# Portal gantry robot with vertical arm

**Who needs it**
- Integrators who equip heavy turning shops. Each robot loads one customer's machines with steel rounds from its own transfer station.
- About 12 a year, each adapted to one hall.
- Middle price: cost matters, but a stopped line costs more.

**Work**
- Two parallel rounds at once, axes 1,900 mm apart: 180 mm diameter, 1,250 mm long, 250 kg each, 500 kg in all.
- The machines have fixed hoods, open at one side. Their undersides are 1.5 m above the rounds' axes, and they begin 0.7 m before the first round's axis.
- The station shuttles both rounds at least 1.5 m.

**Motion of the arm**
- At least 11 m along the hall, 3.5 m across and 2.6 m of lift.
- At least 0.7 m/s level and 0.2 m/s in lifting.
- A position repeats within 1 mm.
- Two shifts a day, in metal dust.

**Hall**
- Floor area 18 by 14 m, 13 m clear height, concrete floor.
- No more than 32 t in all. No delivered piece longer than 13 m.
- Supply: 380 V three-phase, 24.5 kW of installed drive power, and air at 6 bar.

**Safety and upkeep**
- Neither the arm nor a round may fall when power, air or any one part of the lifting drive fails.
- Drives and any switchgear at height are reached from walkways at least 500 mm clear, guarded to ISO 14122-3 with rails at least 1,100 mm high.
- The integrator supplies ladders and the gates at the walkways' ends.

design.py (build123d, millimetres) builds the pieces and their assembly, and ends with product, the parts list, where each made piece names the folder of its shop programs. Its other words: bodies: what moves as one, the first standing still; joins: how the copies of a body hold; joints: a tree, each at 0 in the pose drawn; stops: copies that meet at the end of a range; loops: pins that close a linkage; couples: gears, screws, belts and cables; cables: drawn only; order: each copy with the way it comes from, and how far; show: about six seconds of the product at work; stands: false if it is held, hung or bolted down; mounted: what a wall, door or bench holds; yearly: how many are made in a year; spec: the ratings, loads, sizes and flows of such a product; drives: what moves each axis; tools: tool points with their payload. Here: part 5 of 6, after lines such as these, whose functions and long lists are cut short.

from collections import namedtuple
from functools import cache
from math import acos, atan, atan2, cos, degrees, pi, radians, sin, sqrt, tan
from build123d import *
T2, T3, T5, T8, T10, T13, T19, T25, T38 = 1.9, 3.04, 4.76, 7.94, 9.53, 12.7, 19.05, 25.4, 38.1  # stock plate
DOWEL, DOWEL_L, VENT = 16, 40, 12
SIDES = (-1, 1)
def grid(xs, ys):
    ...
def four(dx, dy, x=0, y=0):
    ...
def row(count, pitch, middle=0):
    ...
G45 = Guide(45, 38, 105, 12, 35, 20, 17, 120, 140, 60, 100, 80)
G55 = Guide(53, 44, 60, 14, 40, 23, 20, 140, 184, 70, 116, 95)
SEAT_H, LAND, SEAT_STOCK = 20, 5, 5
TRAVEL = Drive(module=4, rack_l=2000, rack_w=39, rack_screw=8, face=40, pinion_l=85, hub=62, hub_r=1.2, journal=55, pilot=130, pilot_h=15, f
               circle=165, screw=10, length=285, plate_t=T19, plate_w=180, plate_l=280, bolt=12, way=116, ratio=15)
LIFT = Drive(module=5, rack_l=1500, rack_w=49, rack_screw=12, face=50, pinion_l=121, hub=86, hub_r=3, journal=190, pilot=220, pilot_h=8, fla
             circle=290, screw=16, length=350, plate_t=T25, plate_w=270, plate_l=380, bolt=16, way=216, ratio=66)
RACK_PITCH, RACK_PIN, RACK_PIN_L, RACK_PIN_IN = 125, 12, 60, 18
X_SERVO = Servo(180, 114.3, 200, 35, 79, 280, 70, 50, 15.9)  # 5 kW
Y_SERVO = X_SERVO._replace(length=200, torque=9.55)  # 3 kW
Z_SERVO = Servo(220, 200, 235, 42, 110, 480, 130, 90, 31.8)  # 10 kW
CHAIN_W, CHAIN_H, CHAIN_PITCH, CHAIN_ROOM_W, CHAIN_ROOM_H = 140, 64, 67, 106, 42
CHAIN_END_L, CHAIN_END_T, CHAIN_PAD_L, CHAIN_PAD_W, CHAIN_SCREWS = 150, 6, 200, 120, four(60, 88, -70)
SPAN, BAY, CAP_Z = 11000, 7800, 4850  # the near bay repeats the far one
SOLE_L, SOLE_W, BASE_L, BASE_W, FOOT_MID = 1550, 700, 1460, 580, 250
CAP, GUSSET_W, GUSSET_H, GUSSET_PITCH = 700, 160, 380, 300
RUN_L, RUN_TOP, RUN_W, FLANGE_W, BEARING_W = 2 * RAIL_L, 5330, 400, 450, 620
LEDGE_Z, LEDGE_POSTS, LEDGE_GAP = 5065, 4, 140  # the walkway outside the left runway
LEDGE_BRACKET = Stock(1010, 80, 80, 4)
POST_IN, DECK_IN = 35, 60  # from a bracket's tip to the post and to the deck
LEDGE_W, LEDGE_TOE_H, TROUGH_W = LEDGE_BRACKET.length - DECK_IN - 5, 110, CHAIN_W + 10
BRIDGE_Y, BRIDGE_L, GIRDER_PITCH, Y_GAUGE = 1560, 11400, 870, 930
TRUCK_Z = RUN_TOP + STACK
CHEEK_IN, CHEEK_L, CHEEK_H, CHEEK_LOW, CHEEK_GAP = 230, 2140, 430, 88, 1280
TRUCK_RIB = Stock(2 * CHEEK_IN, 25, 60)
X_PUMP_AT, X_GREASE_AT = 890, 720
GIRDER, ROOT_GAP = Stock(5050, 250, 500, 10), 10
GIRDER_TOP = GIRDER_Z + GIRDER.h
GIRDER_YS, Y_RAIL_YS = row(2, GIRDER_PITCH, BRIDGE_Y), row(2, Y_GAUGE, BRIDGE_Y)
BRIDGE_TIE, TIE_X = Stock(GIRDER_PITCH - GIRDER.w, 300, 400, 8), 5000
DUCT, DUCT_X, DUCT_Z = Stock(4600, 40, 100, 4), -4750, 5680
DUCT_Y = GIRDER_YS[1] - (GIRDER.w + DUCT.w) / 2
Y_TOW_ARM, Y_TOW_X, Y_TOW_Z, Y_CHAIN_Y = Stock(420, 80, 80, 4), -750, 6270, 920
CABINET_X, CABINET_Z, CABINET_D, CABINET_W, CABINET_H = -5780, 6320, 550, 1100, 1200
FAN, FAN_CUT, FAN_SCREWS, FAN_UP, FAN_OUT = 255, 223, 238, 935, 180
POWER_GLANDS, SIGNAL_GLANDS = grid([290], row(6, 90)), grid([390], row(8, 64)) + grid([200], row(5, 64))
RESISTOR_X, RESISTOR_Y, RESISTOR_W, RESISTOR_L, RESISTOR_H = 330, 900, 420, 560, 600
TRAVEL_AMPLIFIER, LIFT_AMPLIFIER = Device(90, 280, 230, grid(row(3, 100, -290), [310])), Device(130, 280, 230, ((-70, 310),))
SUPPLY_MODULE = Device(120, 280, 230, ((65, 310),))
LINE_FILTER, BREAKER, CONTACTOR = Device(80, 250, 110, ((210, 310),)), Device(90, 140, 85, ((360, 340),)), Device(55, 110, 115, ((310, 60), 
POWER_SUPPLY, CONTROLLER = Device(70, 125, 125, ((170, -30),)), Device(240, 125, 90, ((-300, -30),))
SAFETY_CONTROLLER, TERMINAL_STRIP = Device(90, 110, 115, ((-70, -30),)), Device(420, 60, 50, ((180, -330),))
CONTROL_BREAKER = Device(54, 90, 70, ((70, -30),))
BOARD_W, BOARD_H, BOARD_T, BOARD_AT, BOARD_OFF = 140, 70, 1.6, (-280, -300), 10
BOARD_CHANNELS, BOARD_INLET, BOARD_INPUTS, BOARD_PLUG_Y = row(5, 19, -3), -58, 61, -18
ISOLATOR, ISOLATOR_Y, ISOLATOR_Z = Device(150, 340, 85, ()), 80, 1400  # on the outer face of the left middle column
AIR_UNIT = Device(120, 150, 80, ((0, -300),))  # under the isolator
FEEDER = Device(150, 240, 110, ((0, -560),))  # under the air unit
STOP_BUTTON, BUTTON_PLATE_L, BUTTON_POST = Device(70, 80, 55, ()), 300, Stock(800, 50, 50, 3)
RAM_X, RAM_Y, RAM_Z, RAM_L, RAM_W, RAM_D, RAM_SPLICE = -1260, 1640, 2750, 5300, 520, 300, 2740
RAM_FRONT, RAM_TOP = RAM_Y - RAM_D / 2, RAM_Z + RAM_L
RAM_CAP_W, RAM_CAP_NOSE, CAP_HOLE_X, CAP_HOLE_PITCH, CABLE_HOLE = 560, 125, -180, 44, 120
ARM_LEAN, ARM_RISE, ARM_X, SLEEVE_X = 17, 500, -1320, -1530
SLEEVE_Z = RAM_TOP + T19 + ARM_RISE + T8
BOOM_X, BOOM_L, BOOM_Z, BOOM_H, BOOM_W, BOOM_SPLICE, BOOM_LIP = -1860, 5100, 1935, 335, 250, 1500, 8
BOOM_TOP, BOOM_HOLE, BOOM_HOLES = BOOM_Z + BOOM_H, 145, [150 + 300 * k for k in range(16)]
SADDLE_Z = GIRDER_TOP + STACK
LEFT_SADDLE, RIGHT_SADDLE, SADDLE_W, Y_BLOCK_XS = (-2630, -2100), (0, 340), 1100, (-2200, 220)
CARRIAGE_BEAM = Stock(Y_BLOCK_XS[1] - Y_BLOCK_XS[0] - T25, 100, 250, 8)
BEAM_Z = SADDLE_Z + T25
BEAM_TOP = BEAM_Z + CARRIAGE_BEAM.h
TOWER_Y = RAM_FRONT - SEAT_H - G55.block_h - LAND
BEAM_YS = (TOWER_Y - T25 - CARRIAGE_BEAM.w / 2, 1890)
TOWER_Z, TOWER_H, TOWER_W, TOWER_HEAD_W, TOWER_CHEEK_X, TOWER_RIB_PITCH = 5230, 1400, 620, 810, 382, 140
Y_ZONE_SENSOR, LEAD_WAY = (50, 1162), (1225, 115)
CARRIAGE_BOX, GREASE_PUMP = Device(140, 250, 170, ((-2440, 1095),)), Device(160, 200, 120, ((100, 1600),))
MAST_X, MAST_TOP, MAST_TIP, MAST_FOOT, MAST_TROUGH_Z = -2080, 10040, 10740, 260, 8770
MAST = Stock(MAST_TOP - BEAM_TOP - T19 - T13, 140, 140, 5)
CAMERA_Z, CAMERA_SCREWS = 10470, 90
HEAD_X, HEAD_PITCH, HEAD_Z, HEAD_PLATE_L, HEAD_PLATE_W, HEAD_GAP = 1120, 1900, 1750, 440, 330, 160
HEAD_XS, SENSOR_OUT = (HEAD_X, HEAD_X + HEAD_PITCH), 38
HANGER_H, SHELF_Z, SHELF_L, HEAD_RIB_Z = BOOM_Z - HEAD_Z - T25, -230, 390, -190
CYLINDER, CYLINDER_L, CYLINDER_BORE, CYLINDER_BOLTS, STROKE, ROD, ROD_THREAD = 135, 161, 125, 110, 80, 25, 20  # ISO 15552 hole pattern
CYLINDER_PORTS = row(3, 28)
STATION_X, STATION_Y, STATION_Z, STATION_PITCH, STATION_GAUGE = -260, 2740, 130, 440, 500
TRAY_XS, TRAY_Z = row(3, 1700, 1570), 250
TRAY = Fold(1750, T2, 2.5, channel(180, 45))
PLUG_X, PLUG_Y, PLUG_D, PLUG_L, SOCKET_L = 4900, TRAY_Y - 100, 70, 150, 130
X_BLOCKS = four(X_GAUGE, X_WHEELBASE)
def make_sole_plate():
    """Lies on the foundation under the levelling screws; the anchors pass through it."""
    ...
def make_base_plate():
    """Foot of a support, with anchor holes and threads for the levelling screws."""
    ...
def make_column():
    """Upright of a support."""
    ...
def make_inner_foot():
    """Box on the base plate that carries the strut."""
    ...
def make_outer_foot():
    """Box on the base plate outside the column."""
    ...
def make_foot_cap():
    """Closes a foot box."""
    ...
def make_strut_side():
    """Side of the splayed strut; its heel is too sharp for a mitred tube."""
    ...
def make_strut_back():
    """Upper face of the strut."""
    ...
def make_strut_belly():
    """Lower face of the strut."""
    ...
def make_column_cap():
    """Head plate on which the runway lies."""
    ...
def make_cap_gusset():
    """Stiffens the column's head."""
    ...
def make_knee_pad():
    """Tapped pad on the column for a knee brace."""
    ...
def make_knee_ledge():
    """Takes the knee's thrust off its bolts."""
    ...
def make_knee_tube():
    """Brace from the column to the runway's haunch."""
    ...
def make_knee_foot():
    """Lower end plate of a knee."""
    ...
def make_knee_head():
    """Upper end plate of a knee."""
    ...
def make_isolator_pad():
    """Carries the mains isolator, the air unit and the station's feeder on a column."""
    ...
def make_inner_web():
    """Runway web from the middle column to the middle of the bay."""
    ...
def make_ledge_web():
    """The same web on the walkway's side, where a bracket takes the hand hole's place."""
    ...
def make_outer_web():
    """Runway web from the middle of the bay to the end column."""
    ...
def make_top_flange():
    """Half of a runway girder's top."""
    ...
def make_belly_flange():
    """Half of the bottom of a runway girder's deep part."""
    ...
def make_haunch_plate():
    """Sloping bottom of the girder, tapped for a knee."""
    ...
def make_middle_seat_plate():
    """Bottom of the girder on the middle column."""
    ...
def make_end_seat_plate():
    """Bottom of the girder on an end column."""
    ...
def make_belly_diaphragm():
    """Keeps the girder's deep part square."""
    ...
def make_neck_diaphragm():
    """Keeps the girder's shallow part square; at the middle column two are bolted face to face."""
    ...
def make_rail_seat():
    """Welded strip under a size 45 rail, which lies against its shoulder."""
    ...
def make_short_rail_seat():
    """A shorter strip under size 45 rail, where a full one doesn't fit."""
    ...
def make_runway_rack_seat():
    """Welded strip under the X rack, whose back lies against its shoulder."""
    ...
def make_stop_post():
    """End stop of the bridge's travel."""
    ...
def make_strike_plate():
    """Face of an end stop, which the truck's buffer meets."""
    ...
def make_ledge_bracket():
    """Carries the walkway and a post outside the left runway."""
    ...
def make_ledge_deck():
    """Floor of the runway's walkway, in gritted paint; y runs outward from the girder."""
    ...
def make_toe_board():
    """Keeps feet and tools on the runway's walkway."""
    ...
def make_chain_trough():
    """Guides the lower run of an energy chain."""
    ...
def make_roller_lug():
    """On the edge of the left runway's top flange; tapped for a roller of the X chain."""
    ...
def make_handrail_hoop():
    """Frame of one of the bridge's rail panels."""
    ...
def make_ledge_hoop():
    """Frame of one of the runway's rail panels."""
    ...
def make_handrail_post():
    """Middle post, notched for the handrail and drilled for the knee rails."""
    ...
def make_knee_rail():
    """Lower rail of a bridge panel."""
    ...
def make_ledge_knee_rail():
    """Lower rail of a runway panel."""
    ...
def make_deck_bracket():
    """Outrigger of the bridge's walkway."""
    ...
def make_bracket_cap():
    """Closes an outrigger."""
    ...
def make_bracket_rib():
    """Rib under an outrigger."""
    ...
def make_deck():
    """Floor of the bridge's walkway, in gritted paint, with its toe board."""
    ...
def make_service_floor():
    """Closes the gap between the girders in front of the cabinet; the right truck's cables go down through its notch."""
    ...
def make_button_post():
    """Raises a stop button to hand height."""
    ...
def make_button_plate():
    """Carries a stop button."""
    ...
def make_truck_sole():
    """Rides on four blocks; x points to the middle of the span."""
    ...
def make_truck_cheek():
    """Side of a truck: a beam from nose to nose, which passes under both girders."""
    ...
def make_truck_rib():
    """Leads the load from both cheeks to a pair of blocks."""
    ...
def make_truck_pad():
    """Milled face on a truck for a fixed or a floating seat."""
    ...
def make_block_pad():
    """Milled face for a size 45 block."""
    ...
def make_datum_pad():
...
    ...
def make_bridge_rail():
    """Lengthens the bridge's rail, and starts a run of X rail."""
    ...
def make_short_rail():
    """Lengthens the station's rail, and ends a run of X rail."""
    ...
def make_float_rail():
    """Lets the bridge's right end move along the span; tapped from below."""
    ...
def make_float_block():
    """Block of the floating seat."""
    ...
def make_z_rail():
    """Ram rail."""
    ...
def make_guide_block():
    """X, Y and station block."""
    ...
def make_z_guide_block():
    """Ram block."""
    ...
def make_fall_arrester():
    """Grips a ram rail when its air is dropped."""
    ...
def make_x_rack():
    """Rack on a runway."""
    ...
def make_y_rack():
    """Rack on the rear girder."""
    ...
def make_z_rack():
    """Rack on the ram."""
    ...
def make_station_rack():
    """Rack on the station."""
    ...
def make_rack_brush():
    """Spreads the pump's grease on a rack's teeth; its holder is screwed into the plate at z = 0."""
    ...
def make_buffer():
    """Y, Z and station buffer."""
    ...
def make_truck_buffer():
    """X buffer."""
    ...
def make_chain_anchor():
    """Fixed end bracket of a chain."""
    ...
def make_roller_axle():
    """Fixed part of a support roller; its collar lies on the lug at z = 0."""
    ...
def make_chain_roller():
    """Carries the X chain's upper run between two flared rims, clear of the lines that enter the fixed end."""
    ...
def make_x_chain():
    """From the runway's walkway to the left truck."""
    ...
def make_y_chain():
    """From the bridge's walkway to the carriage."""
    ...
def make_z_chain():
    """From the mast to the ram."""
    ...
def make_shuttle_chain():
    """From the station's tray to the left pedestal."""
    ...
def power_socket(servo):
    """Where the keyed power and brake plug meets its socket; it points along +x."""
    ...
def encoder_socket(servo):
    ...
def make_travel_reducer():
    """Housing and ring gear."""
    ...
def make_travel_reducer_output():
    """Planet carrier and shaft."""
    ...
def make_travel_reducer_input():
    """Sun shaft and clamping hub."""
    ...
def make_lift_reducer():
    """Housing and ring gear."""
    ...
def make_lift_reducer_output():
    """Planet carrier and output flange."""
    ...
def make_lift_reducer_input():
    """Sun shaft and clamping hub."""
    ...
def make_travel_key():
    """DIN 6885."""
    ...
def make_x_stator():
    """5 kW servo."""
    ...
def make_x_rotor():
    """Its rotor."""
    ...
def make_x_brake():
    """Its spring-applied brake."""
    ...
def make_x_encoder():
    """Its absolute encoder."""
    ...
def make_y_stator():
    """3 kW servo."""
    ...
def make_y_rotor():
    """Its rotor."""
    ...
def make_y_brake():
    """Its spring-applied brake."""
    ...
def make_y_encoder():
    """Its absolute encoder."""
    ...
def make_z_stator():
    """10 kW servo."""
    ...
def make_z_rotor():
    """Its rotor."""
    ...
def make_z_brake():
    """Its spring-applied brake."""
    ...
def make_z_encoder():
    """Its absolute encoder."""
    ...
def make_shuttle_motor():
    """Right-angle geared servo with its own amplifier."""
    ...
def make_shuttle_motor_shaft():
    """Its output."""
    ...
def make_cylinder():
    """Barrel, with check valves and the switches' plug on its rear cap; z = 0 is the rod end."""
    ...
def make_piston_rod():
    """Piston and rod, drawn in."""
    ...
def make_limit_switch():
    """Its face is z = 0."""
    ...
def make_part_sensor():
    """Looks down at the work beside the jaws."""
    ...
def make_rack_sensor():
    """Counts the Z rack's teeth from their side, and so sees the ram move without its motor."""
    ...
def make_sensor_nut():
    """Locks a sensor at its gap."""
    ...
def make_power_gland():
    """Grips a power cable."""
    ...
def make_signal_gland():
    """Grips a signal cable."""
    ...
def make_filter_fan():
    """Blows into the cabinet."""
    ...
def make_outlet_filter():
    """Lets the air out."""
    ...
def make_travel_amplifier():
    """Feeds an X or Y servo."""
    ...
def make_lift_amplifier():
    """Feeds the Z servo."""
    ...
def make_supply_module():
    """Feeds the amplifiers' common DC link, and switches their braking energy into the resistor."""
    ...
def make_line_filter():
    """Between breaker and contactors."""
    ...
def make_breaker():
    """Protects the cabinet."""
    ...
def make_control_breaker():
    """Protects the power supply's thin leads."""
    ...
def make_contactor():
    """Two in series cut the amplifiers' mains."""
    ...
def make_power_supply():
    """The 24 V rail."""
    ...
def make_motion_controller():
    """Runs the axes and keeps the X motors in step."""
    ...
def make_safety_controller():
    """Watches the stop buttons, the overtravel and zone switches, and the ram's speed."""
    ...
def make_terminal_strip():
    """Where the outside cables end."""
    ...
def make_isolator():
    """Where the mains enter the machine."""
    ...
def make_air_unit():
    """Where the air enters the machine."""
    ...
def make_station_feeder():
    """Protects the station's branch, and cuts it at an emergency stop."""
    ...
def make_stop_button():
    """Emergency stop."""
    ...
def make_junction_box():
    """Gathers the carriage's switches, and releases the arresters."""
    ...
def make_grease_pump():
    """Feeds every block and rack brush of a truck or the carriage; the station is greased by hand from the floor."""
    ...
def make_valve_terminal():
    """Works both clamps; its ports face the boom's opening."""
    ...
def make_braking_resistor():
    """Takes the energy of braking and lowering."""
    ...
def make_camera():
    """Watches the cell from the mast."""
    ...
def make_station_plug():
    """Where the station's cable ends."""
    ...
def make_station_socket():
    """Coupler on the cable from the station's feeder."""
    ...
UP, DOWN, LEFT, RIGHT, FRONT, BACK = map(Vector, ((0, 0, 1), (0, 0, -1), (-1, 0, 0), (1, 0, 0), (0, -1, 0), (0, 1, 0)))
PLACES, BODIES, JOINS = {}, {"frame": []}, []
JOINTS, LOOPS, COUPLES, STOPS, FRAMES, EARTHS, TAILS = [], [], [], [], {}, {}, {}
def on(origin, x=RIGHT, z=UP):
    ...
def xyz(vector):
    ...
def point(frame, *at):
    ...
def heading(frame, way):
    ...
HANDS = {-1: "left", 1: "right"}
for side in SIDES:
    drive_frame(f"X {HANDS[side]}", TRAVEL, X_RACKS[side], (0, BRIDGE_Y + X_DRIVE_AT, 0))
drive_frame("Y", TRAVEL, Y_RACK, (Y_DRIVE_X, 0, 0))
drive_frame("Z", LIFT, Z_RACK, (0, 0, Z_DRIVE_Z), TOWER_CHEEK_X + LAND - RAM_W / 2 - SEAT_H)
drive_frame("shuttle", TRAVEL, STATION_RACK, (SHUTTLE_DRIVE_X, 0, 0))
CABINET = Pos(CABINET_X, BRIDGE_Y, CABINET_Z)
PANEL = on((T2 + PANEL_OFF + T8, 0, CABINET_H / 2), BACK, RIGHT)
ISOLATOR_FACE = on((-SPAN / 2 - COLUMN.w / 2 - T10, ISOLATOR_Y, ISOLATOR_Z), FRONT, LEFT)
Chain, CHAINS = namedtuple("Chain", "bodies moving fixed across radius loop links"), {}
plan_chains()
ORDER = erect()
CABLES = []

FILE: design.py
CONDUIT, BAND, MAINS, MOTOR, BUS, HOSE, FEEDBACK, LEAD, GREASE = 60, 30, 20, 16, 12, 12, 9, 6, 4  # diameters
ORANGE, GREEN, BLUE, GREEN_YELLOW = "#c8601a plastic", "#2c6b3f plastic", "#27517f plastic", "#9fb52a plastic"
CROSSING, HARNESS_Y, VALVE_PORT_X = CABINET_Z - 130, 1225, BOOM_X + BOOM_HOLES[4]


def cable(d, *way, finish="black rubber"):
    """way: corners, which are rounded; a body's name before the corners that it carries, a number before those of another bend radius."""
    corners, radius = [], 0
    for item in way:
        if isinstance(item, str):
            body = item
        elif isinstance(item, (int, float)):
            radius = item
        else:
            corners.append((body, Vector(item), radius or 3.6 * d))
    runs = [(b[1] - a[1]).normalized() for a, b in zip(corners, corners[1:])]
    through = [(*corners[0][:2], runs[0])]
    for (body, at, radius), before, after in zip(corners[1:], runs, runs[1:]):
        half = radians(before.get_angle(after)) / 2
        middle = at + (after - before).normalized() * radius * (1 / cos(half) - 1)
        through += [(body, at - before * radius * tan(half), before), (body, middle, (before + after).normalized()), (body, at + after * radius * tan(half), after)]
    through.append((*corners[-1][:2], runs[-1]))
    CABLES.append({"d": d, "finish": finish, "through": [[body, xyz(at), xyz(along)] for body, at, along in through]})


def steps(start, axes, *values):
    """Corners from start, changing one coordinate at a time."""
    corners = [list(start)]
    for axis, value in zip(axes, values):
        corners.append([value if name == axis else old for name, old in zip("xyz", corners[-1])])
    return [tuple(corner) for corner in corners]


def through_chain(name, u):
    """A line, u beside a chain's middle: where it comes to the fixed end, its way round the loop, and where it has left the moving end."""
    chain = CHAINS[name]
    start, end = (point(mouth, -CHAIN_END_L - 110) + chain.across * u for mouth in (chain.fixed, chain.moving))
    return start, [chain.bodies[1], chain.radius, *(Vector(p) + chain.across * u for p in reversed(chain.loop)), chain.bodies[2], 0], end


def lay_chains():
    # Of each chain, the run whose length changes with the travel is drawn as smooth side bands
    # Each is long enough for its whole range; its loop rolls at half speed, but is given to one body here
    for name, chain in CHAINS.items():
        for u, v in four(CHAIN_W - BAND, CHAIN_H - BAND):
            aside = chain.across * u + heading(chain.fixed, BACK) * v
            way = [chain.bodies[2], chain.links[-1] + aside]
            if name == "X":
                high, low = map(Vector, chain.loop)
                way = [chain.radius - v, low + (u, v, v), high + (u, v, -v), chain.bodies[2], chain.links[-1] + (u, 0, -v)]
            cable(BAND, chain.bodies[0], chain.fixed.position + aside, *way, finish="black plastic")


def terminal(device, upper, across=0, k=0):
    x, y = device.spots[k]
    return point(CABINET * PANEL, x + across, y + (device.h / 2 - 12) * (1 if upper else -1), device.depth)


def from_cabinet(d, end, gland_at, level):
    """From a terminal down through a gland, to a level under the cabinet."""
    mouth = point(CABINET, *gland_at)
    front = max(end.X + 5 * d, mouth.X + 40)
    return ["bridge", end, (front, end.Y, end.Z), mouth + UP * 110, (mouth.X, mouth.Y, level)]


def sockets(name, drive, servo):
    seat = FRAMES[name] * Pos(0, 0, drive.plate_t + drive.length)
    return point(seat, *power_socket(servo)), point(seat, *encoder_socket(servo))


def nipple(place, guide):
    return point(place, guide.block_l / 2 + 12, 0, guide.block_h - 10)


def up_the_column(u):
    """From the isolator round the column's cap, through the walkway and the X chain, to above the left truck."""
    top, notch = point(ISOLATOR_FACE, -u, ISOLATOR.h / 2, 45 - u), -(SPAN + RUN_W) / 2 - 33
    start, loop, end = through_chain("X", u)
    return ["frame", *steps(top, "z", CAP_Z - 550), *steps((-(SPAN + CAP) / 2 - 50, u, CAP_Z - 150), "zxz", CAP_Z + 100, notch, LEDGE_Z + 200),
            (start.X, -280, LEDGE_Z + 200), start, *loop, *steps(end, "z", CROSSING - u)]


def over_the_bridge(u, level):
    """From beside the cabinet's stand through the Y chain, to beside the tow arm."""
    start, loop, end = through_chain("Y", u)
    return [*steps((-TIE_X - 100, start.Y, level), "z", start.Z), *loop], end


def through_the_duct(up, y, level):
    """From the service floor along the rear girder, and out to a level beyond it; up: above the duct's middle."""
    start = -TIE_X - 100, y, GIRDER_TOP - 30 + abs(up) / 2
    return steps(start, "xzxz", DUCT_X - 65 + up / 2, DUCT_Z + up, DUCT_X + 2 * DUCT.length + 150 - up, level)


def wire_bridge():
    for d, u, end, gland_at in ((MAINS, 0, terminal(BREAKER, False), POWER_GLANDS[5]), (BUS, 17, terminal(TERMINAL_STRIP, False, 60), SIGNAL_GLANDS[7])):
        riser, inside = up_the_column(u), from_cabinet(d, end, gland_at, CROSSING - u)
        cable(d, *riser, (riser[-1][0], *inside[-1][1:]), *inside[:0:-1])
    way = from_cabinet(MOTOR, terminal(SUPPLY_MODULE, False, 40), POWER_GLANDS[4], CROSSING - 60)
    cable(MOTOR, *way, *steps(way[-1], "yz", BRIDGE_Y + RESISTOR_Y - 150, CABINET_Z)[1:])
    level, ends = GIRDER_TOP + 10, []
    for s in SIDES:
        pump = Vector(s * SPAN / 2, BRIDGE_Y + X_PUMP_AT - GREASE_PUMP.h / 2, TRUCK_Z + T25 + 100)
        ends += [*(("xyz", *tail) for tail in TAILS[f"X {HANDS[s]}"]), ("xyzy", pump.X, pump.Y - 40, pump.Z, pump.Y)]
    button = point(FRAMES["bridge button"], -STOP_BUTTON.w / 2, 0, 15)
    ends.append(("yxzx", button.Y, button.X - 60, button.Z, button.X))
    for k, (end, gland) in enumerate(zip(ends, (5, 6, 9, 10, 11, 12, 8))):
        way = from_cabinet(LEAD, terminal(TERMINAL_STRIP, False, 20 * k - 90), SIGNAL_GLANDS[gland], level)
        if gland >= 10:
            way += through_the_duct(8 * (8 - gland), DUCT_Y - 12, level)
        cable(LEAD, *way, *steps(way[-1], *end)[1:])
    for k, d, colour, glands in ((0, MOTOR, ORANGE, POWER_GLANDS), (1, FEEDBACK, GREEN, SIGNAL_GLANDS)):
        lane, level, edge = SPAN / 2 - 275 + 18 * k, GIRDER_TOP + 45 + 20 * k, GIRDER_YS[0] - GIRDER.w / 2 - 10
        plug, way = sockets("X left", TRAVEL, X_SERVO)[k], from_cabinet(d, terminal(TRAVEL_AMPLIFIER, k, 0, 1), glands[1], level)
        cable(d, *way, *steps(way[-1], "xy", -lane, edge)[1:], (-lane, plug.Y, plug.Z), plug, finish=colour)
        plug, way = sockets("X right", TRAVEL, X_SERVO)[k], from_cabinet(d, terminal(TRAVEL_AMPLIFIER, k, 0, 2), glands[2], level)
        duct = through_the_duct(20 * k, DUCT_Y, level)
        cable(d, *way, *duct, (lane, DUCT_Y, level), (lane, edge, level), (lane, plug.Y, plug.Z), plug, finish=colour)
    box = Vector(*CARRIAGE_BOX.spots[0], BEAM_Z + CARRIAGE_BOX.depth)
    y_plugs, z_plugs = sockets("Y", TRAVEL, Y_SERVO), sockets("Z", LIFT, Z_SERVO)
    for d, colour, u, end, gland_at, plug in (
            (MOTOR, ORANGE, -31, terminal(TRAVEL_AMPLIFIER, False), POWER_GLANDS[0], y_plugs[0]),
            (MAINS, ORANGE, -13, terminal(LIFT_AMPLIFIER, False), POWER_GLANDS[3], z_plugs[0]),
            (BUS, "black rubber", 15, terminal(TERMINAL_STRIP, False, -120), SIGNAL_GLANDS[4], None),
            (FEEDBACK, GREEN, 26, terminal(TRAVEL_AMPLIFIER, True), SIGNAL_GLANDS[0], y_plugs[1]),
            (FEEDBACK, GREEN, 35, terminal(LIFT_AMPLIFIER, True), SIGNAL_GLANDS[3], z_plugs[1])):
        way, (chain, tow) = from_cabinet(d, end, gland_at, CROSSING + u), over_the_bridge(u, CROSSING + u)
        last = ("zyxyzy", plug.X, plug.Y - 4 * d, plug.Z, plug.Y) if plug else ("zyxyz", *box)
        cable(d, *way, (way[-1][0], Y_CHAIN_Y + u, CROSSING + u), *chain, *steps(tow, last[0], BEAM_TOP + 25, HARNESS_Y + u, *last[1:]), finish=colour)
    riser, (chain, tow) = up_the_column(-17), over_the_bridge(3, CROSSING + 3)
    outlet = point(ISOLATOR_FACE, -AIR_UNIT.w / 2, AIR_UNIT.spots[0][1], 60)
    cable(HOSE, "frame", *steps(outlet, "yz", outlet.Y + 60, ISOLATOR_Z + 400), Vector(riser[1]) + UP * 500, *riser[2:],
          (riser[-1][0], Y_CHAIN_Y + 3, CROSSING + 3), *chain, *steps(tow, "zyxyz", BEAM_TOP + 25, HARNESS_Y + 3, *(box + LEFT * 40)), finish=BLUE)

def wire_cabinet():
    def jumper(d, a, b, clear=0, finish="black rubber"):
        front = max(a.X, b.X, CABINET_X + clear) + 4 * d
        cable(d, "bridge", a, (front, a.Y, a.Z), (front, b.Y, b.Z), b, finish=finish)

    def board_socket(x, y):
        return point(CABINET * PANEL, BOARD_AT[0] + x, BOARD_AT[1] + y, BOARD_OFF + BOARD_T + 12)

    jumper(MOTOR, terminal(BREAKER, True), terminal(LINE_FILTER, True))
    jumper(MOTOR, terminal(LINE_FILTER, False, 15), terminal(CONTACTOR, True, 0, 1))
    jumper(MOTOR, terminal(CONTACTOR, False, 0, 1), terminal(CONTACTOR, True))
    jumper(MOTOR, terminal(CONTACTOR, False), terminal(SUPPLY_MODULE, True, 35))
    jumper(MOTOR, terminal(SUPPLY_MODULE, True, -10), terminal(LIFT_AMPLIFIER, True, 5))  # the DC link, which goes on from amplifier to amplifier
    amplifiers = [(LIFT_AMPLIFIER, 0), *((TRAVEL_AMPLIFIER, k) for k in (2, 1, 0))]
    for (first, j), (second, k) in zip(amplifiers, amplifiers[1:]):
        jumper(MOTOR, terminal(first, True, -25, j), terminal(second, True, -25, k))
        jumper(LEAD, terminal(first, False, -32, j), terminal(second, False, 32, k), finish=GREEN)
    jumper(LEAD, terminal(CONTROLLER, True, -100), terminal(TRAVEL_AMPLIFIER, False, -32), finish=GREEN)
    jumper(MOTOR, terminal(LINE_FILTER, False, -20), terminal(CONTROL_BREAKER, True))
    jumper(FEEDBACK, terminal(CONTROL_BREAKER, False), terminal(POWER_SUPPLY, True))
    feeds = (terminal(CONTROLLER, False, 100), terminal(SAFETY_CONTROLLER, False, 30), board_socket(BOARD_CHANNELS[-1], BOARD_PLUG_Y), terminal(POWER_SUPPLY, False))
    for across, end in zip(row(4, 50, -100), feeds):
        jumper(LEAD, terminal(TERMINAL_STRIP, True, across), end, finish=BLUE)
    for k in (0, 1):
        jumper(LEAD, terminal(SAFETY_CONTROLLER, True, 30 - 15 * k), terminal(CONTACTOR, True, -20, k), 160, BLUE)
    for across, (device, k) in zip(row(4, -10, -20), amplifiers):  # safe torque off
        jumper(LEAD, terminal(SAFETY_CONTROLLER, True, across), terminal(device, False, -18, k), finish=BLUE)
    jumper(LEAD, terminal(SAFETY_CONTROLLER, False), terminal(CONTROLLER, False, 80), finish=GREEN)  # safe bus
    jumper(BUS, terminal(SAFETY_CONTROLLER, False, 15), terminal(TERMINAL_STRIP, True, 30))  # stop buttons, switches and the carriage's bus
    jumper(LEAD, terminal(SAFETY_CONTROLLER, False, -30), board_socket(BOARD_INLET, BOARD_PLUG_Y), finish=BLUE)
    jumper(LEAD, terminal(CONTROLLER, False, 60), board_socket(BOARD_INPUTS, 0), finish=BLUE)
    for x, (device, k) in zip(BOARD_CHANNELS, (amplifiers[k] for k in (2, 1, 3, 0))):
        jumper(LEAD, board_socket(x, BOARD_PLUG_Y), terminal(device, False, 20, k), finish=BLUE)
    fan = point(CABINET, FAN_OUT, 45 - CABINET_W / 2, T5 + FAN_UP - FAN_CUT / 2 + 1)
    cable(LEAD, "bridge", *steps(terminal(TERMINAL_STRIP, True, -200), "xyz", *fan), finish=BLUE)
    jumper(LEAD, terminal(BREAKER, False, 20), terminal(TERMINAL_STRIP, True, 195), 170, GREEN_YELLOW)  # the mains cable's earth core


def wire_earths():
    def bond(body, *corners):
        cable(LEAD, body, *corners, finish=GREEN_YELLOW)

    column, inside, under, saddle = (EARTHS[name] for name in ("column", "cabinet", "under the cabinet", "carriage"))
    bond("frame", *steps(point(ISOLATOR_FACE, -ISOLATOR.w / 2, 100, 20), "yxy", column.Y + 40, column.X, column.Y))
    bond("bridge", *steps(terminal(TERMINAL_STRIP, False, 200), "xz", inside.X, inside.Z))
    bond("bridge", *steps(EARTHS["door"], "xzxz", inside.X - 150, inside.Z + 60, inside.X, inside.Z))
    bond("bridge", under, under + DOWN * 60, EARTHS["bridge"] + UP * 60, EARTHS["bridge"])
    motor = point(FRAMES["Y"], 0, -125, TRAVEL.plate_t + TRAVEL.length + Y_SERVO.length * 0.52)
    bond("carriage", *steps(motor, "zyz", saddle.Z + 60, saddle.Y, saddle.Z))
    bond("frame", *steps(EARTHS["station"], "zyxz", STATION_Z + 60, PLUG_Y, PLUG_X + 100, PLUG_D))


def wire_carriage():
    box, beam = Vector(*CARRIAGE_BOX.spots[0], BEAM_Z + CARRIAGE_BOX.depth), BEAM_YS[0] - CARRIAGE_BEAM.w / 2 - 8
    wall, lane, (left_switch, *right_switches) = box.X + CARRIAGE_BOX.h / 2, LEAD_WAY[0] + 5, TAILS["Y"]
    cable(LEAD, "carriage", *steps(left_switch, "zyx", BEAM_Z + 162, box.Y + 50, wall))
    pump = Vector(*GREASE_PUMP.spots[0], BEAM_Z + 100) + LEFT * GREASE_PUMP.w / 2
    leads = [*(steps(tail, "z", BEAM_Z + 130) for tail in right_switches), steps(pump, "xzy", pump.X - 60, BEAM_TOP + 8, lane)]
    leads += [steps(tail, "xyzy", tail.X + 30 + 10 * k, TOWER_Y + 35, BEAM_TOP + 8, lane) for k, tail in enumerate(TAILS["rack"])]
    risers = [steps(tail, "y", beam) for tail in TAILS["Z"]]
    for k, port in enumerate(nipple(place, G55) for place in PLACES["Fall arrester"]):
        risers.append(steps(port, "zxy", port.Z + 40, RAM_X + SIDES[k // 2] * (TOWER_HEAD_W / 2 + 30 - 10 * (k % 2)), beam))
    for k, way in enumerate(leads + risers):
        level, (x, y, _) = BEAM_Z + 62 + 8 * k, way[-1]
        tail = steps((x - 150, lane, level), "xyx", wall + 35, box.Y, wall)
        cable(LEAD, "carriage", *way, *[(x, y, level)] * (way in risers), *tail, finish=BLUE if way in risers[2:] else "black rubber")
    camera = Vector(MAST_X - MAST.w / 2 - 8, RAM_Y, CAMERA_Z - 35)
    cable(LEAD, "carriage", *steps(box + RIGHT * 40, "zyxz", BEAM_TOP + 80, camera.Y, camera.X, camera.Z))
    anchor, foot, bend = point(CHAINS["Z"].fixed, -CHAIN_END_L), BEAM_TOP + 120, 3.2 * CONDUIT
    cable(CONDUIT, "carriage", bend, *steps(anchor + DOWN * 80, "zx", foot, anchor.X + bend + 20))
    for s, colour in zip(SIDES, ("black rubber", BLUE)):  # bus and air for the heads
        start, loop, end = through_chain("Z", s * 7)
        feed = steps(box + RIGHT * (85 - s * 15), "zyxy", foot, RAM_Y - 200 + s * 7, start.X + bend + 80 - s * 7, start.Y)
        cap, down = Vector(RAM_X + CAP_HOLE_X, RAM_Y + s * CAP_HOLE_PITCH / 2, RAM_TOP), Vector(RAM_X + 35, start.Y, RAM_TOP - 500)
        cable(HOSE, "carriage", *feed, bend, (start.X, start.Y, foot), *loop, end + UP * 80, *steps((SLEEVE_X - 35, start.Y, SLEEVE_Z + 30), "z", SLEEVE_Z - 100),
              cap + UP * 90, cap + DOWN * 60, *steps(down, "zxy", BOOM_Z + BOOM_H / 2 + 45, VALVE_PORT_X + s * 15, RAM_Y - BOOM_W / 2), finish=colour)


def grease_carriage():
    """A line to each of the four Y and four Z blocks, and to both brushes."""
    wall, level, ways = Vector(*GREASE_PUMP.spots[0], BEAM_Z + 40) + LEFT * GREASE_PUMP.w / 2, SADDLE_Z - 4, []
    for k, at in enumerate(grid(Y_BLOCK_XS, Y_RAIL_YS)):
        end = nipple(Pos(*at, GIRDER_TOP + SEAT_H), G45)
        ways.append((("zyx", level, end.Y - SIDES[k % 2] * 85, end.X + 55), [end + RIGHT * 55, end]))
    for k, end in enumerate(nipple(place, G55) for place in PLACES["Z guide block"]):
        ways.append((("yxzxz", end.Y, RAM_X + 460 + 8 * k, end.Z + 40 - 5 * k, end.X, end.Z), []))
    brush = TAILS["Y brush"]
    ways.append((("zxzyxz", level, RIGHT_SADDLE[1] + 10, BEAM_Z + CARRIAGE_BEAM.h / 2, brush.Y, brush.X, brush.Z), []))  # through the rear beam
    brush = TAILS["Z brush"]
    ways.append((("zyx", brush.Z, brush.Y, brush.X), []))
    for k, (across, (run, last)) in enumerate(zip(row(len(ways), 16), ways)):
        cable(GREASE, "carriage", *steps(wall + BACK * across + UP * 5 * k, "x" + run[0], wall.X - 30 - 6 * k, *run[1:]), *last)


def grease_trucks():
    """A line to each of a truck's four blocks, and to its brush."""
    for s in SIDES:
        middle = Pos(s * SPAN / 2, BRIDGE_Y, TRUCK_Z + T25)
        outlets = [(x, X_PUMP_AT - GREASE_PUMP.h / 2, TRUCK_RIB.h + 5) for x in (-32, -16, 32, 16, 0)]
        brush = point(middle.inverse(), *TAILS[f"X {HANDS[s]} brush"])
        ways = [steps(outlets[-1], "yxyxz", X_GREASE_AT - 40, s * (15 - CHEEK_IN), brush.Y, brush.X, brush.Z)]
        for outlet, (x, y) in zip(outlets, X_BLOCKS):
            end, lane = nipple(on((x, y, -T25 - LAND - G45.block_h), BACK), G45), x + SIDES[x > 0] * 85
            down = steps(outlet, "yz", X_GREASE_AT - SIDES[y > 0] * 5, -T25 - 5)
            ways.append([*down, (x, down[-1][1], end.Z), end] if y > 0 else [*down, *steps(down[-1], "xy", lane, end.Y + 55)[1:], end + BACK * 55, end])
        for way in ways:
            cable(GREASE, "bridge", *(point(middle, *corner) for corner in way))


def wire_column():
    """From the isolator to the station's feeder, and to the stop button on the runway's walkway."""
    side, inlet = (point(ISOLATOR_FACE, ISOLATOR.w / 2, up, 40) for up in (-120, FEEDER.spots[0][1]))
    cable(MOTOR, "frame", *steps(side, "yzy", side.Y - 80, inlet.Z, inlet.Y))
    top, button = point(ISOLATOR_FACE, 45, ISOLATOR.h / 2, 70), point(FRAMES["ledge button"], 0, -STOP_BUTTON.h / 2, 35)
    rail = -(SPAN + RUN_W) / 2 - LEDGE_BRACKET.length + POST_IN
    cable(LEAD, "frame", *steps(top, "z", CAP_Z - 550),
          *steps((-(SPAN + CAP) / 2 - 50, -125, CAP_Z - 150), "zxzxyz", LEDGE_Z - 40, rail, LEDGE_Z + LEDGE_TOE_H + 40, button.X, button.Y, button.Z))


def wire_heads():
    for k, x in enumerate(HEAD_XS):
        level = BOOM_Z + BOOM_H / 2 - 25 + 35 * k
        for (d, colour), u in zip(((10, BLUE), (LEAD, "black rubber"), (10, BLUE)), CYLINDER_PORTS):
            port = (VALVE_PORT_X - u - 14, RAM_Y - BOOM_W / 2, level)
            cable(d, "ram", *steps(port, "yxz", RAM_Y + u, x, HEAD_Z + SHELF_Z + CYLINDER_L + 25), finish=colour)
        eye, opening = point(PLACES["Part sensor"][k], 0, 0, 72), min((BOOM_X + at for at in BOOM_HOLES), key=lambda at: abs(at - x))
        port = (VALVE_PORT_X + 42, RAM_Y - BOOM_W / 2, level)
        cable(LEAD, "ram", *steps(port, "yxyzxyz", RAM_Y - 50, opening, RAM_Y + HEAD_PLATE_W / 2 + 20, eye.Z + 60, *eye))


def wire_station():
    start, loop, end = through_chain("Shuttle", 0)
    plug, socket, tray = PLACES["Station plug"][0].position, point(FRAMES["shuttle"], -80, -230, TRAVEL.plate_t + 245), TRAY_XS[1] + TRAY.length
    cable(MAINS, "frame", plug, plug + LEFT * 100, (plug.X - 400, plug.Y, MAINS / 2), (tray + 400, plug.Y, MAINS / 2), (tray + 80, start.Y, start.Z), *loop,
          end, end + BACK * 160, (socket.X, end.Y + 160, socket.Z), socket)
    outlet, tail = point(ISOLATOR_FACE, -FEEDER.w / 2, FEEDER.spots[0][1], 55), plug + RIGHT * (PLUG_L + SOCKET_L)
    # The feeder's cable goes into a duct in the floor beside the column, and rises from it to the station's socket
    cable(MAINS, "frame", *steps(outlet, "yz", SOLE_W / 2 + 80, 0))
    cable(MAINS, "frame", tail, tail + RIGHT * 100, (tail.X + 200, tail.Y, 0))
    button = point(FRAMES["station button"], 0, -STOP_BUTTON.h / 2, 30)
    cable(LEAD, "frame", *steps(button, "z", STATION_Z + 20), *steps((PLUG_X + 130, PLUG_Y, STATION_Z + 20), "z", PLUG_D))
    for switch, along in zip(TAILS["shuttle"], row(2, -60, -230)):
        inlet = point(FRAMES["shuttle"], 50, along, TRAVEL.plate_t + 245)
        cable(LEAD, "shuttle", *steps(switch, "zxy", inlet.Z, inlet.X, inlet.Y))


for wiring in (wire_bridge, wire_column, wire_station, wire_carriage, wire_heads, wire_cabinet, wire_earths, grease_carriage, grease_trucks, lay_chains):
    wiring()

# ---------------------------------------------------------------- assembly

if __name__ == "__main__":
    assembly = Compound(children=[
        *[place * make_sole_plate() for place in PLACES["Sole plate"]],  # Sole plate
        *[place * make_base_plate() for place in PLACES["Base plate"]],  # Base plate
        *[place * make_column() for place in PLACES["Column"]],  # Column
        *[place * make_inner_foot() for place in PLACES["Inner foot"]],  # Inner foot
        *[place * make_outer_foot() for place in PLACES["Outer foot"]],  # Outer foot
        *[place * make_foot_cap() for place in PLACES["Foot cap"]],  # Foot cap
        *[place * make_strut_side() for place in PLACES["Strut side"]],  # Strut side
        *[place * make_strut_back() for place in PLACES["Strut back"]],  # Strut back
        *[place * make_strut_belly() for place in PLACES["Strut belly"]],  # Strut belly
        *[place * make_column_cap() for place in PLACES["Column cap"]],  # Column cap
        *[place * make_cap_gusset() for place in PLACES["Cap gusset"]],  # Cap gusset
        *[place * make_knee_pad() for place in PLACES["Knee pad"]],  # Knee pad
        *[place * make_knee_ledge() for place in PLACES["Knee ledge"]],  # Knee ledge
        *[place * make_knee_tube() for place in PLACES["Knee tube"]],  # Knee tube
        *[place * make_knee_foot() for place in PLACES["Knee foot"]],  # Knee foot
        *[place * make_knee_head() for place in PLACES["Knee head"]],  # Knee head
        *[place * make_isolator_pad() for place in PLACES["Isolator pad"]],  # Isolator pad
        *[place * make_inner_web() for place in PLACES["Inner web"]],  # Inner web
        *[place * make_ledge_web() for place in PLACES["Ledge web"]],  # Ledge web
        *[place * make_outer_web() for place in PLACES["Outer web"]],  # Outer web
        *[place * make_top_flange() for place in PLACES["Top flange"]],  # Top flange
        *[place * make_belly_flange() for place in PLACES["Belly flange"]],  # Belly flange
        *[place * make_haunch_plate() for place in PLACES["Haunch plate"]],  # Haunch plate
        *[place * make_middle_seat_plate() for place in PLACES["Middle seat plate"]],  # Middle seat plate
        *[place * make_end_seat_plate() for place in PLACES["End seat plate"]],  # End seat plate
        *[place * make_belly_diaphragm() for place in PLACES["Belly diaphragm"]],  # Belly diaphragm
        *[place * make_neck_diaphragm() for place in PLACES["Neck diaphragm"]],  # Neck diaphragm
        *[place * make_rail_seat() for place in PLACES["Rail seat"]],  # Rail seat
        *[place * make_runway_rack_seat() for place in PLACES["Runway rack seat"]],  # Runway rack seat
        *[place * make_stop_post() for place in PLACES["Stop post"]],  # Stop post
        *[place * make_strike_plate() for place in PLACES["Strike plate"]],  # Strike plate
        *[place * make_ledge_bracket() for place in PLACES["Ledge bracket"]],  # Ledge bracket
        *[place * make_ledge_deck() for place in PLACES["Ledge deck"]],  # Ledge deck
        *[place * make_toe_board() for place in PLACES["Toe board"]],  # Toe board
        *[place * make_chain_trough() for place in PLACES["Chain trough"]],  # Chain trough
        *[place * make_roller_lug() for place in PLACES["Roller lug"]],  # Roller lug
        *[place * make_handrail_hoop() for place in PLACES["Handrail hoop"]],  # Handrail hoop
        *[place * make_ledge_hoop() for place in PLACES["Ledge hoop"]],  # Ledge hoop
        *[place * make_handrail_post() for place in PLACES["Handrail post"]],  # Handrail post
        *[place * make_knee_rail() for place in PLACES["Knee rail"]],  # Knee rail
        *[place * make_ledge_knee_rail() for place in PLACES["Ledge knee rail"]],  # Ledge knee rail
        *[place * make_deck_bracket() for place in PLACES["Deck bracket"]],  # Deck bracket
        *[place * make_bracket_cap() for place in PLACES["Bracket cap"]],  # Bracket cap
        *[place * make_bracket_rib() for place in PLACES["Bracket rib"]],  # Bracket rib
        *[place * make_deck() for place in PLACES["Deck"]],  # Deck
        *[place * make_service_floor() for place in PLACES["Service floor"]],  # Service floor
        *[place * make_button_post() for place in PLACES["Button post"]],  # Button post
        *[place * make_button_plate() for place in PLACES["Button plate"]],  # Button plate
        *[place * make_truck_sole() for place in PLACES["Truck sole"]],  # Truck sole
        *[place * make_truck_cheek() for place in PLACES["Truck cheek"]],  # Truck cheek
        *[place * make_truck_rib() for place in PLACES["Truck rib"]],  # Truck rib
        *[place * make_truck_pad() for place in PLACES["Truck pad"]],  # Truck pad
        *[place * make_block_pad() for place in PLACES["Block pad"]],  # Block pad
        *[place * make_datum_pad() for place in PLACES["Datum pad"]],  # Datum pad
        *[place * make_truck_nose() for place in PLACES["Truck nose"]],  # Truck nose
        *[place * make_x_tow_arm() for place in PLACES["X tow arm"]],  # X tow arm
        *[place * make_fixed_seat() for place in PLACES["Fixed seat"]],  # Fixed seat
        *[place * make_bridge_foot() for place in PLACES["Bridge foot"]],  # Bridge foot
        *[place * make_foot_rib() for place in PLACES["Foot rib"]],  # Foot rib
        *[place * make_girder() for place in PLACES["Girder"]],  # Girder
        *[place * make_girder_end() for place in PLACES["Girder end"]],  # Girder end
        *[place * make_splice_backing() for place in PLACES["Splice backing"]],  # Splice backing
        *[place * make_girder_diaphragm() for place in PLACES["Girder diaphragm"]],  # Girder diaphragm
        *[place * make_bridge_tie() for place in PLACES["Bridge tie"]],  # Bridge tie
        *[place * make_cable_duct() for place in PLACES["Cable duct"]],  # Cable duct
        *[place * make_rack_seat() for place in PLACES["Rack seat"]],  # Rack seat
        *[place * make_end_stop() for place in PLACES["End stop"]],  # End stop
        *[place * make_trip_block() for place in PLACES["Trip block"]],  # Trip block
        *[place * make_trip_bar() for place in PLACES["Trip bar"]],  # Trip bar
        *[place * make_zone_cam() for place in PLACES["Zone cam"]],  # Zone cam
        *[place * make_stand_leg() for place in PLACES["Stand leg"]],  # Stand leg
        *[place * make_stand_plate() for place in PLACES["Stand plate"]],  # Stand plate
        *[place * make_cabinet_shell() for place in PLACES["Cabinet shell"]],  # Cabinet shell
        *[place * make_cabinet_floor() for place in PLACES["Cabinet floor"]],  # Cabinet floor
        *[place * make_cabinet_roof() for place in PLACES["Cabinet roof"]],  # Cabinet roof
        *[place * make_cabinet_frame() for place in PLACES["Cabinet frame"]],  # Cabinet frame
        *[place * make_cabinet_door() for place in PLACES["Cabinet door"]],  # Cabinet door
        *[place * make_door_rib() for place in PLACES["Door rib"]],  # Door rib
        *[place * make_hinge_pad() for place in PLACES["Hinge pad"]],  # Hinge pad
        *[place * make_mounting_plate() for place in PLACES["Mounting plate"]],  # Mounting plate
        *[place * make_brake_board() for place in PLACES["Brake board"]],  # Brake board
        *[place * make_travel_pinion() for place in PLACES["Travel pinion"]],  # Travel pinion
        *[place * make_lift_pinion() for place in PLACES["Lift pinion"]],  # Lift pinion
        *[place * make_travel_mesh_plate() for place in PLACES["Travel mesh plate"]],  # Travel mesh plate
        *[place * make_lift_mesh_plate() for place in PLACES["Lift mesh plate"]],  # Lift mesh plate
        *[place * make_travel_end_washer() for place in PLACES["Travel end washer"]],  # Travel end washer
        *[place * make_drive_pad() for place in PLACES["Drive pad"]],  # Drive pad
        *[place * make_jack_lug() for place in PLACES["Jack lug"]],  # Jack lug
        *[place * make_left_saddle() for place in PLACES["Left saddle"]],  # Left saddle
        *[place * make_right_saddle() for place in PLACES["Right saddle"]],  # Right saddle
        *[place * make_saddle_rib() for place in PLACES["Saddle rib"]],  # Saddle rib
        *[place * make_carriage_beam() for place in PLACES["Carriage beam"]],  # Carriage beam
        *[place * make_tower_plate() for place in PLACES["Tower plate"]],  # Tower plate
        *[place * make_z_block_pad() for place in PLACES["Z block pad"]],  # Z block pad
        *[place * make_z_datum_pad() for place in PLACES["Z datum pad"]],  # Z datum pad
        *[place * make_tower_rib() for place in PLACES["Tower rib"]],  # Tower rib
        *[place * make_tower_cheek() for place in PLACES["Tower cheek"]],  # Tower cheek
        *[place * make_drive_cheek() for place in PLACES["Drive cheek"]],  # Drive cheek
        *[place * make_tower_strike() for place in PLACES["Tower strike"]],  # Tower strike
        *[place * make_buffer_lug() for place in PLACES["Buffer lug"]],  # Buffer lug
        *[place * make_y_tow_arm() for place in PLACES["Y tow arm"]],  # Y tow arm
        *[place * make_chain_pad() for place in PLACES["Chain pad"]],  # Chain pad
        *[place * make_mast_seat() for place in PLACES["Mast seat"]],  # Mast seat
        *[place * make_mast_foot() for place in PLACES["Mast foot"]],  # Mast foot
        *[place * make_mast() for place in PLACES["Mast"]],  # Mast
        *[place * make_mast_trough() for place in PLACES["Mast trough"]],  # Mast trough
        *[place * make_lower_ram_face() for place in PLACES["Lower ram face"]],  # Lower ram face
        *[place * make_upper_ram_face() for place in PLACES["Upper ram face"]],  # Upper ram face
        *[place * make_ram_back() for place in PLACES["Ram back"]],  # Ram back
        *[place * make_ram_side() for place in PLACES["Ram side"]],  # Ram side
        *[place * make_ram_diaphragm() for place in PLACES["Ram diaphragm"]],  # Ram diaphragm
        *[place * make_ram_flange() for place in PLACES["Ram flange"]],  # Ram flange
        *[place * make_ram_cap() for place in PLACES["Ram cap"]],  # Ram cap
        *[place * make_z_rail_seat() for place in PLACES["Z rail seat"]],  # Z rail seat
        *[place * make_z_rack_seat() for place in PLACES["Z rack seat"]],  # Z rack seat
        *[place * make_buffer_pad() for place in PLACES["Buffer pad"]],  # Buffer pad
        *[place * make_buffer_block() for place in PLACES["Buffer block"]],  # Buffer block
        *[place * make_catch_bar() for place in PLACES["Catch bar"]],  # Catch bar
        *[place * make_catch_rib() for place in PLACES["Catch rib"]],  # Catch rib
        *[place * make_sleeve_arm() for place in PLACES["Sleeve arm"]],  # Sleeve arm
        *[place * make_sleeve_floor() for place in PLACES["Sleeve floor"]],  # Sleeve floor
        *[place * make_chain_sleeve() for place in PLACES["Chain sleeve"]],  # Chain sleeve
        *[place * make_skirt_top() for place in PLACES["Skirt top"]],  # Skirt top
        *[place * make_skirt_face() for place in PLACES["Skirt face"]],  # Skirt face
        *[place * make_skirt_side() for place in PLACES["Skirt side"]],  # Skirt side
        *[place * make_skirt_flange() for place in PLACES["Skirt flange"]],  # Skirt flange
        *[place * make_boom_root_web() for place in PLACES["Boom root web"]],  # Boom root web
        *[place * make_boom_web() for place in PLACES["Boom web"]],  # Boom web
        *[place * make_boom_top() for place in PLACES["Boom top"]],  # Boom top
        *[place * make_boom_bottom() for place in PLACES["Boom bottom"]],  # Boom bottom
        *[place * make_boom_tip_top() for place in PLACES["Boom tip top"]],  # Boom tip top
        *[place * make_boom_tip_bottom() for place in PLACES["Boom tip bottom"]],  # Boom tip bottom
        *[place * make_boom_strap() for place in PLACES["Boom strap"]],  # Boom strap
        *[place * make_boom_diaphragm() for place in PLACES["Boom diaphragm"]],  # Boom diaphragm
        *[place * make_boom_pad() for place in PLACES["Boom pad"]],  # Boom pad
        *[place * make_brace_tube() for place in PLACES["Brace tube"]],  # Brace tube
        *[place * make_brace_plate() for place in PLACES["Brace plate"]],  # Brace plate
        *[place * make_brace_pad() for place in PLACES["Brace pad"]],  # Brace pad
        *[place * make_brace_tab() for place in PLACES["Brace tab"]],  # Brace tab
        *[place * make_hanger_web() for place in PLACES["Hanger web"]],  # Hanger web
        *[place * make_hanger_end() for place in PLACES["Hanger end"]],  # Hanger end
        *[place * make_yoke_plate() for place in PLACES["Yoke plate"]],  # Yoke plate
        *[place * make_yoke_leg() for place in PLACES["Yoke leg"]],  # Yoke leg
        *[place * make_hanger_flange() for place in PLACES["Hanger flange"]],  # Hanger flange
        *[place * make_head_plate() for place in PLACES["Head plate"]],  # Head plate
        *[place * make_head_cheek() for place in PLACES["Head cheek"]],  # Head cheek
        *[place * make_guide_plate() for place in PLACES["Guide plate"]],  # Guide plate
        *[place * make_guide_shoe() for place in PLACES["Guide shoe"]],  # Guide shoe
        *[place * make_head_wall() for place in PLACES["Head wall"]],  # Head wall
        *[place * make_head_shelf() for place in PLACES["Head shelf"]],  # Head shelf
        *[place * make_head_rib() for place in PLACES["Head rib"]],  # Head rib
        *[place * make_jaw_spacer() for place in PLACES["Jaw spacer"]],  # Jaw spacer
        *[place * make_jaw() for place in PLACES["Jaw"]],  # Jaw
        *[place * make_jaw_pad() for place in PLACES["Jaw pad"]],  # Jaw pad
        *[place * make_crosshead() for place in PLACES["Crosshead"]],  # Crosshead
        *[place * make_toggle_link() for place in PLACES["Toggle link"]],  # Toggle link
        *[place * make_pivot_pin() for place in PLACES["Pivot pin"]],  # Pivot pin
        *[place * make_link_pin() for place in PLACES["Link pin"]],  # Link pin

        *[place * make_guide_pin() for place in PLACES["Guide pin"]],  # Guide pin
        *[place * make_bush() for place in PLACES["Bush"]],  # Bush
        *[place * make_station_beam() for place in PLACES["Station beam"]],  # Station beam
        *[place * make_station_tie() for place in PLACES["Station tie"]],  # Station tie
        *[place * make_foot_bar() for place in PLACES["Foot bar"]],  # Foot bar
        *[place * make_stop_rib() for place in PLACES["Stop rib"]],  # Stop rib
        *[place * make_short_rail_seat() for place in PLACES["Short rail seat"]],  # Short rail seat
        *[place * make_tray_leg() for place in PLACES["Tray leg"]],  # Tray leg
        *[place * make_tray_shoe() for place in PLACES["Tray shoe"]],  # Tray shoe
        *[place * make_tray_arm() for place in PLACES["Tray arm"]],  # Tray arm
        *[place * make_tray() for place in PLACES["Tray"]],  # Tray
        *[place * make_drive_slide() for place in PLACES["Drive slide"]],  # Drive slide
        *[place * make_slide() for place in PLACES["Slide"]],  # Slide
        *[place * make_pedestal() for place in PLACES["Pedestal"]],  # Pedestal
        *[place * make_pedestal_top() for place in PLACES["Pedestal top"]],  # Pedestal top
        *[place * make_cradle() for place in PLACES["Cradle"]],  # Cradle
        *[place * make_work_stop() for place in PLACES["Work stop"]],  # Work stop
        *[place * make_shuttle_tow_arm() for place in PLACES["Shuttle tow arm"]],  # Shuttle tow arm
        *[place * make_tie_pad() for place in PLACES["Tie pad"]],  # Tie pad
        *[place * make_tie_flange() for place in PLACES["Tie flange"]],  # Tie flange
        *[place * make_tie_bar() for place in PLACES["Tie bar"]],  # Tie bar
        *[place * make_anchor_stud() for place in PLACES["Anchor stud"]],  # Anchor stud
        *[place * make_nut_m20() for place in PLACES["Nut M20"]],  # Nut M20
        *[place * make_nut_m24() for place in PLACES["Nut M24"]],  # Nut M24
        *[place * make_rod_nut() for place in PLACES["Rod nut"]],  # Rod nut
        *[place * make_jack_nut() for place in PLACES["Jack nut"]],  # Jack nut
        *[place * make_lock_nut_m4() for place in PLACES["Lock nut M4"]],  # Lock nut M4
        *[place * make_lock_nut_m5() for place in PLACES["Lock nut M5"]],  # Lock nut M5
        *[place * make_door_gasket() for place in PLACES["Door gasket"]],  # Door gasket
        *[place * make_earth_stud() for place in PLACES["Earth stud"]],  # Earth stud
        *[place * make_washer_m12() for place in PLACES["Washer M12"]],  # Washer M12
        *[place * make_washer_m16() for place in PLACES["Washer M16"]],  # Washer M16
        *[place * make_dowel(DOWEL, DOWEL_L) for place in PLACES["Dowel"]],  # Dowel
        *[place * make_dowel(RACK_PIN, RACK_PIN_L) for place in PLACES["Rack pin"]],  # Rack pin
        *[place * make_circlip() for place in PLACES["Circlip"]],  # Circlip
        *[place * make_pivot_shims() for place in PLACES["Pivot shims"]],  # Pivot shims
        *[place * make_panel_boss() for place in PLACES["Panel boss"]],  # Panel boss
        *[place * make_board_spacer() for place in PLACES["Board spacer"]],  # Board spacer
        *[place * make_hinge_post() for place in PLACES["Hinge post"]],  # Hinge post
        *[place * make_hinge_leaf() for place in PLACES["Hinge leaf"]],  # Hinge leaf
        *[place * make_latch_housing() for place in PLACES["Latch housing"]],  # Latch housing
        *[place * make_latch_handle() for place in PLACES["Latch handle"]],  # Latch handle
        *[place * make_latch_nut() for place in PLACES["Latch nut"]],  # Latch nut
        *[place * make_latch_cam() for place in PLACES["Latch cam"]],  # Latch cam
        *[place * make_levelling_foot() for place in PLACES["Levelling foot"]],  # Levelling foot
        *[place * make_rail() for place in PLACES["Rail"]],  # Rail
        *[place * make_bridge_rail() for place in PLACES["Bridge rail"]],  # Bridge rail
        *[place * make_short_rail() for place in PLACES["Short rail"]],  # Short rail
        *[place * make_float_rail() for place in PLACES["Float rail"]],  # Float rail
        *[place * make_float_block() for place in PLACES["Float block"]],  # Float block
        *[place * make_z_rail() for place in PLACES["Z rail"]],  # Z rail
        *[place * make_guide_block() for place in PLACES["Guide block"]],  # Guide block
        *[place * make_z_guide_block() for place in PLACES["Z guide block"]],  # Z guide block
        *[place * make_fall_arrester() for place in PLACES["Fall arrester"]],  # Fall arrester
        *[place * make_x_rack() for place in PLACES["X rack"]],  # X rack
        *[place * make_y_rack() for place in PLACES["Y rack"]],  # Y rack
        *[place * make_z_rack() for place in PLACES["Z rack"]],  # Z rack
        *[place * make_station_rack() for place in PLACES["Station rack"]],  # Station rack
        *[place * make_rack_brush() for place in PLACES["Rack brush"]],  # Rack brush
        *[place * make_buffer() for place in PLACES["Buffer"]],  # Buffer
        *[place * make_truck_buffer() for place in PLACES["Truck buffer"]],  # Truck buffer
        *[place * make_chain_anchor() for place in PLACES["Chain anchor"]],  # Chain anchor
        *[place * make_roller_axle() for place in PLACES["Roller axle"]],  # Roller axle
        *[place * make_chain_roller() for place in PLACES["Chain roller"]],  # Chain roller
        *[place * make_x_chain() for place in PLACES["X chain"]],  # X chain
        *[place * make_y_chain() for place in PLACES["Y chain"]],  # Y chain
        *[place * make_z_chain() for place in PLACES["Z chain"]],  # Z chain
        *[place * make_shuttle_chain() for place in PLACES["Shuttle chain"]],  # Shuttle chain
        *[place * make_travel_reducer() for place in PLACES["Travel reducer"]],  # Travel reducer
        *[place * make_travel_reducer_output() for place in PLACES["Travel reducer output"]],  # Travel reducer output
        *[place * make_travel_reducer_input() for place in PLACES["Travel reducer input"]],  # Travel reducer input
        *[place * make_lift_reducer() for place in PLACES["Lift reducer"]],  # Lift reducer
        *[place * make_lift_reducer_output() for place in PLACES["Lift reducer output"]],  # Lift reducer output
        *[place * make_lift_reducer_input() for place in PLACES["Lift reducer input"]],  # Lift reducer input
        *[place * make_travel_key() for place in PLACES["Travel key"]],  # Travel key
        *[place * make_x_stator() for place in PLACES["X stator"]],  # X stator
        *[place * make_x_rotor() for place in PLACES["X rotor"]],  # X rotor
        *[place * make_x_brake() for place in PLACES["X brake"]],  # X brake
        *[place * make_x_encoder() for place in PLACES["X encoder"]],  # X encoder
        *[place * make_y_stator() for place in PLACES["Y stator"]],  # Y stator
        *[place * make_y_rotor() for place in PLACES["Y rotor"]],  # Y rotor
        *[place * make_y_brake() for place in PLACES["Y brake"]],  # Y brake
        *[place * make_y_encoder() for place in PLACES["Y encoder"]],  # Y encoder
        *[place * make_z_stator() for place in PLACES["Z stator"]],  # Z stator
        *[place * make_z_rotor() for place in PLACES["Z rotor"]],  # Z rotor
        *[place * make_z_brake() for place in PLACES["Z brake"]],  # Z brake
        *[place * make_z_encoder() for place in PLACES["Z encoder"]],  # Z encoder
        *[place * make_shuttle_motor() for place in PLACES["Shuttle motor"]],  # Shuttle motor
        *[place * make_shuttle_motor_shaft() for place in PLACES["Shuttle motor shaft"]],  # Shuttle motor shaft
        *[place * make_cylinder() for place in PLACES["Cylinder"]],  # Cylinder
        *[place * make_piston_rod() for place in PLACES["Piston rod"]],  # Piston rod
        *[place * make_limit_switch() for place in PLACES["Limit switch"]],  # Limit switch
        *[place * make_part_sensor() for place in PLACES["Part sensor"]],  # Part sensor
        *[place * make_rack_sensor() for place in PLACES["Rack sensor"]],  # Rack sensor
        *[place * make_sensor_nut() for place in PLACES["Sensor nut"]],  # Sensor nut
        *[place * make_power_gland() for place in PLACES["Power gland"]],  # Power gland
        *[place * make_signal_gland() for place in PLACES["Signal gland"]],  # Signal gland
        *[place * make_filter_fan() for place in PLACES["Filter fan"]],  # Filter fan
        *[place * make_outlet_filter() for place in PLACES["Outlet filter"]],  # Outlet filter
        *[place * make_travel_amplifier() for place in PLACES["Travel amplifier"]],  # Travel amplifier
        *[place * make_lift_amplifier() for place in PLACES["Lift amplifier"]],  # Lift amplifier
        *[place * make_supply_module() for place in PLACES["Supply module"]],  # Supply module
        *[place * make_line_filter() for place in PLACES["Line filter"]],  # Line filter
        *[place * make_breaker() for place in PLACES["Breaker"]],  # Breaker
        *[place * make_control_breaker() for place in PLACES["Control breaker"]],  # Control breaker
        *[place * make_contactor() for place in PLACES["Contactor"]],  # Contactor
        *[place * make_power_supply() for place in PLACES["Power supply"]],  # Power supply
        *[place * make_motion_controller() for place in PLACES["Motion controller"]],  # Motion controller
        *[place * make_safety_controller() for place in PLACES["Safety controller"]],  # Safety controller
        *[place * make_terminal_strip() for place in PLACES["Terminal strip"]],  # Terminal strip
        *[place * make_isolator() for place in PLACES["Isolator"]],  # Isolator
        *[place * make_air_unit() for place in PLACES["Air unit"]],  # Air unit
        *[place * make_station_feeder() for place in PLACES["Station feeder"]],  # Station feeder
        *[place * make_stop_button() for place in PLACES["Stop button"]],  # Stop button
        *[place * make_junction_box() for place in PLACES["Junction box"]],  # Junction box
        *[place * make_grease_pump() for place in PLACES["Grease pump"]],  # Grease pump
        *[place * make_valve_terminal() for place in PLACES["Valve terminal"]],  # Valve terminal
        *[place * make_braking_resistor() for place in PLACES["Braking resistor"]],  # Braking resistor
        *[place * make_camera() for place in PLACES["Camera"]],  # Camera
        *[place * make_station_plug() for place in PLACES["Station plug"]],  # Station plug
        *[place * make_station_socket() for place in PLACES["Station socket"]],  # Station socket
        *[place * make_bolt(10, 35) for place in PLACES["Bolt M10x35"]],  # Bolt M10x35
        *[place * make_bolt(16, 30) for place in PLACES["Bolt M16x30"]],  # Bolt M16x30
        *[place * make_bolt(16, 35) for place in PLACES["Bolt M16x35"]],  # Bolt M16x35
        *[place * make_bolt(20, 50) for place in PLACES["Bolt M20x50"]],  # Bolt M20x50
        *[place * make_bolt(20, 60) for place in PLACES["Bolt M20x60"]],  # Bolt M20x60
        *[place * make_bolt(24, 45) for place in PLACES["Bolt M24x45"]],  # Bolt M24x45
        *[place * make_bolt(24, 80) for place in PLACES["Bolt M24x80"]],  # Bolt M24x80
        *[place * make_cap_screw(3, 8) for place in PLACES["Cap screw M3x8"]],  # Cap screw M3x8
        *[place * make_cap_screw(4, 16) for place in PLACES["Cap screw M4x16"]],  # Cap screw M4x16
        *[place * make_cap_screw(5, 10) for place in PLACES["Cap screw M5x10"]],  # Cap screw M5x10
        *[place * make_cap_screw(5, 16) for place in PLACES["Cap screw M5x16"]],  # Cap screw M5x16
        *[place * make_cap_screw(6, 12) for place in PLACES["Cap screw M6x12"]],  # Cap screw M6x12
        *[place * make_cap_screw(8, 16) for place in PLACES["Cap screw M8x16"]],  # Cap screw M8x16
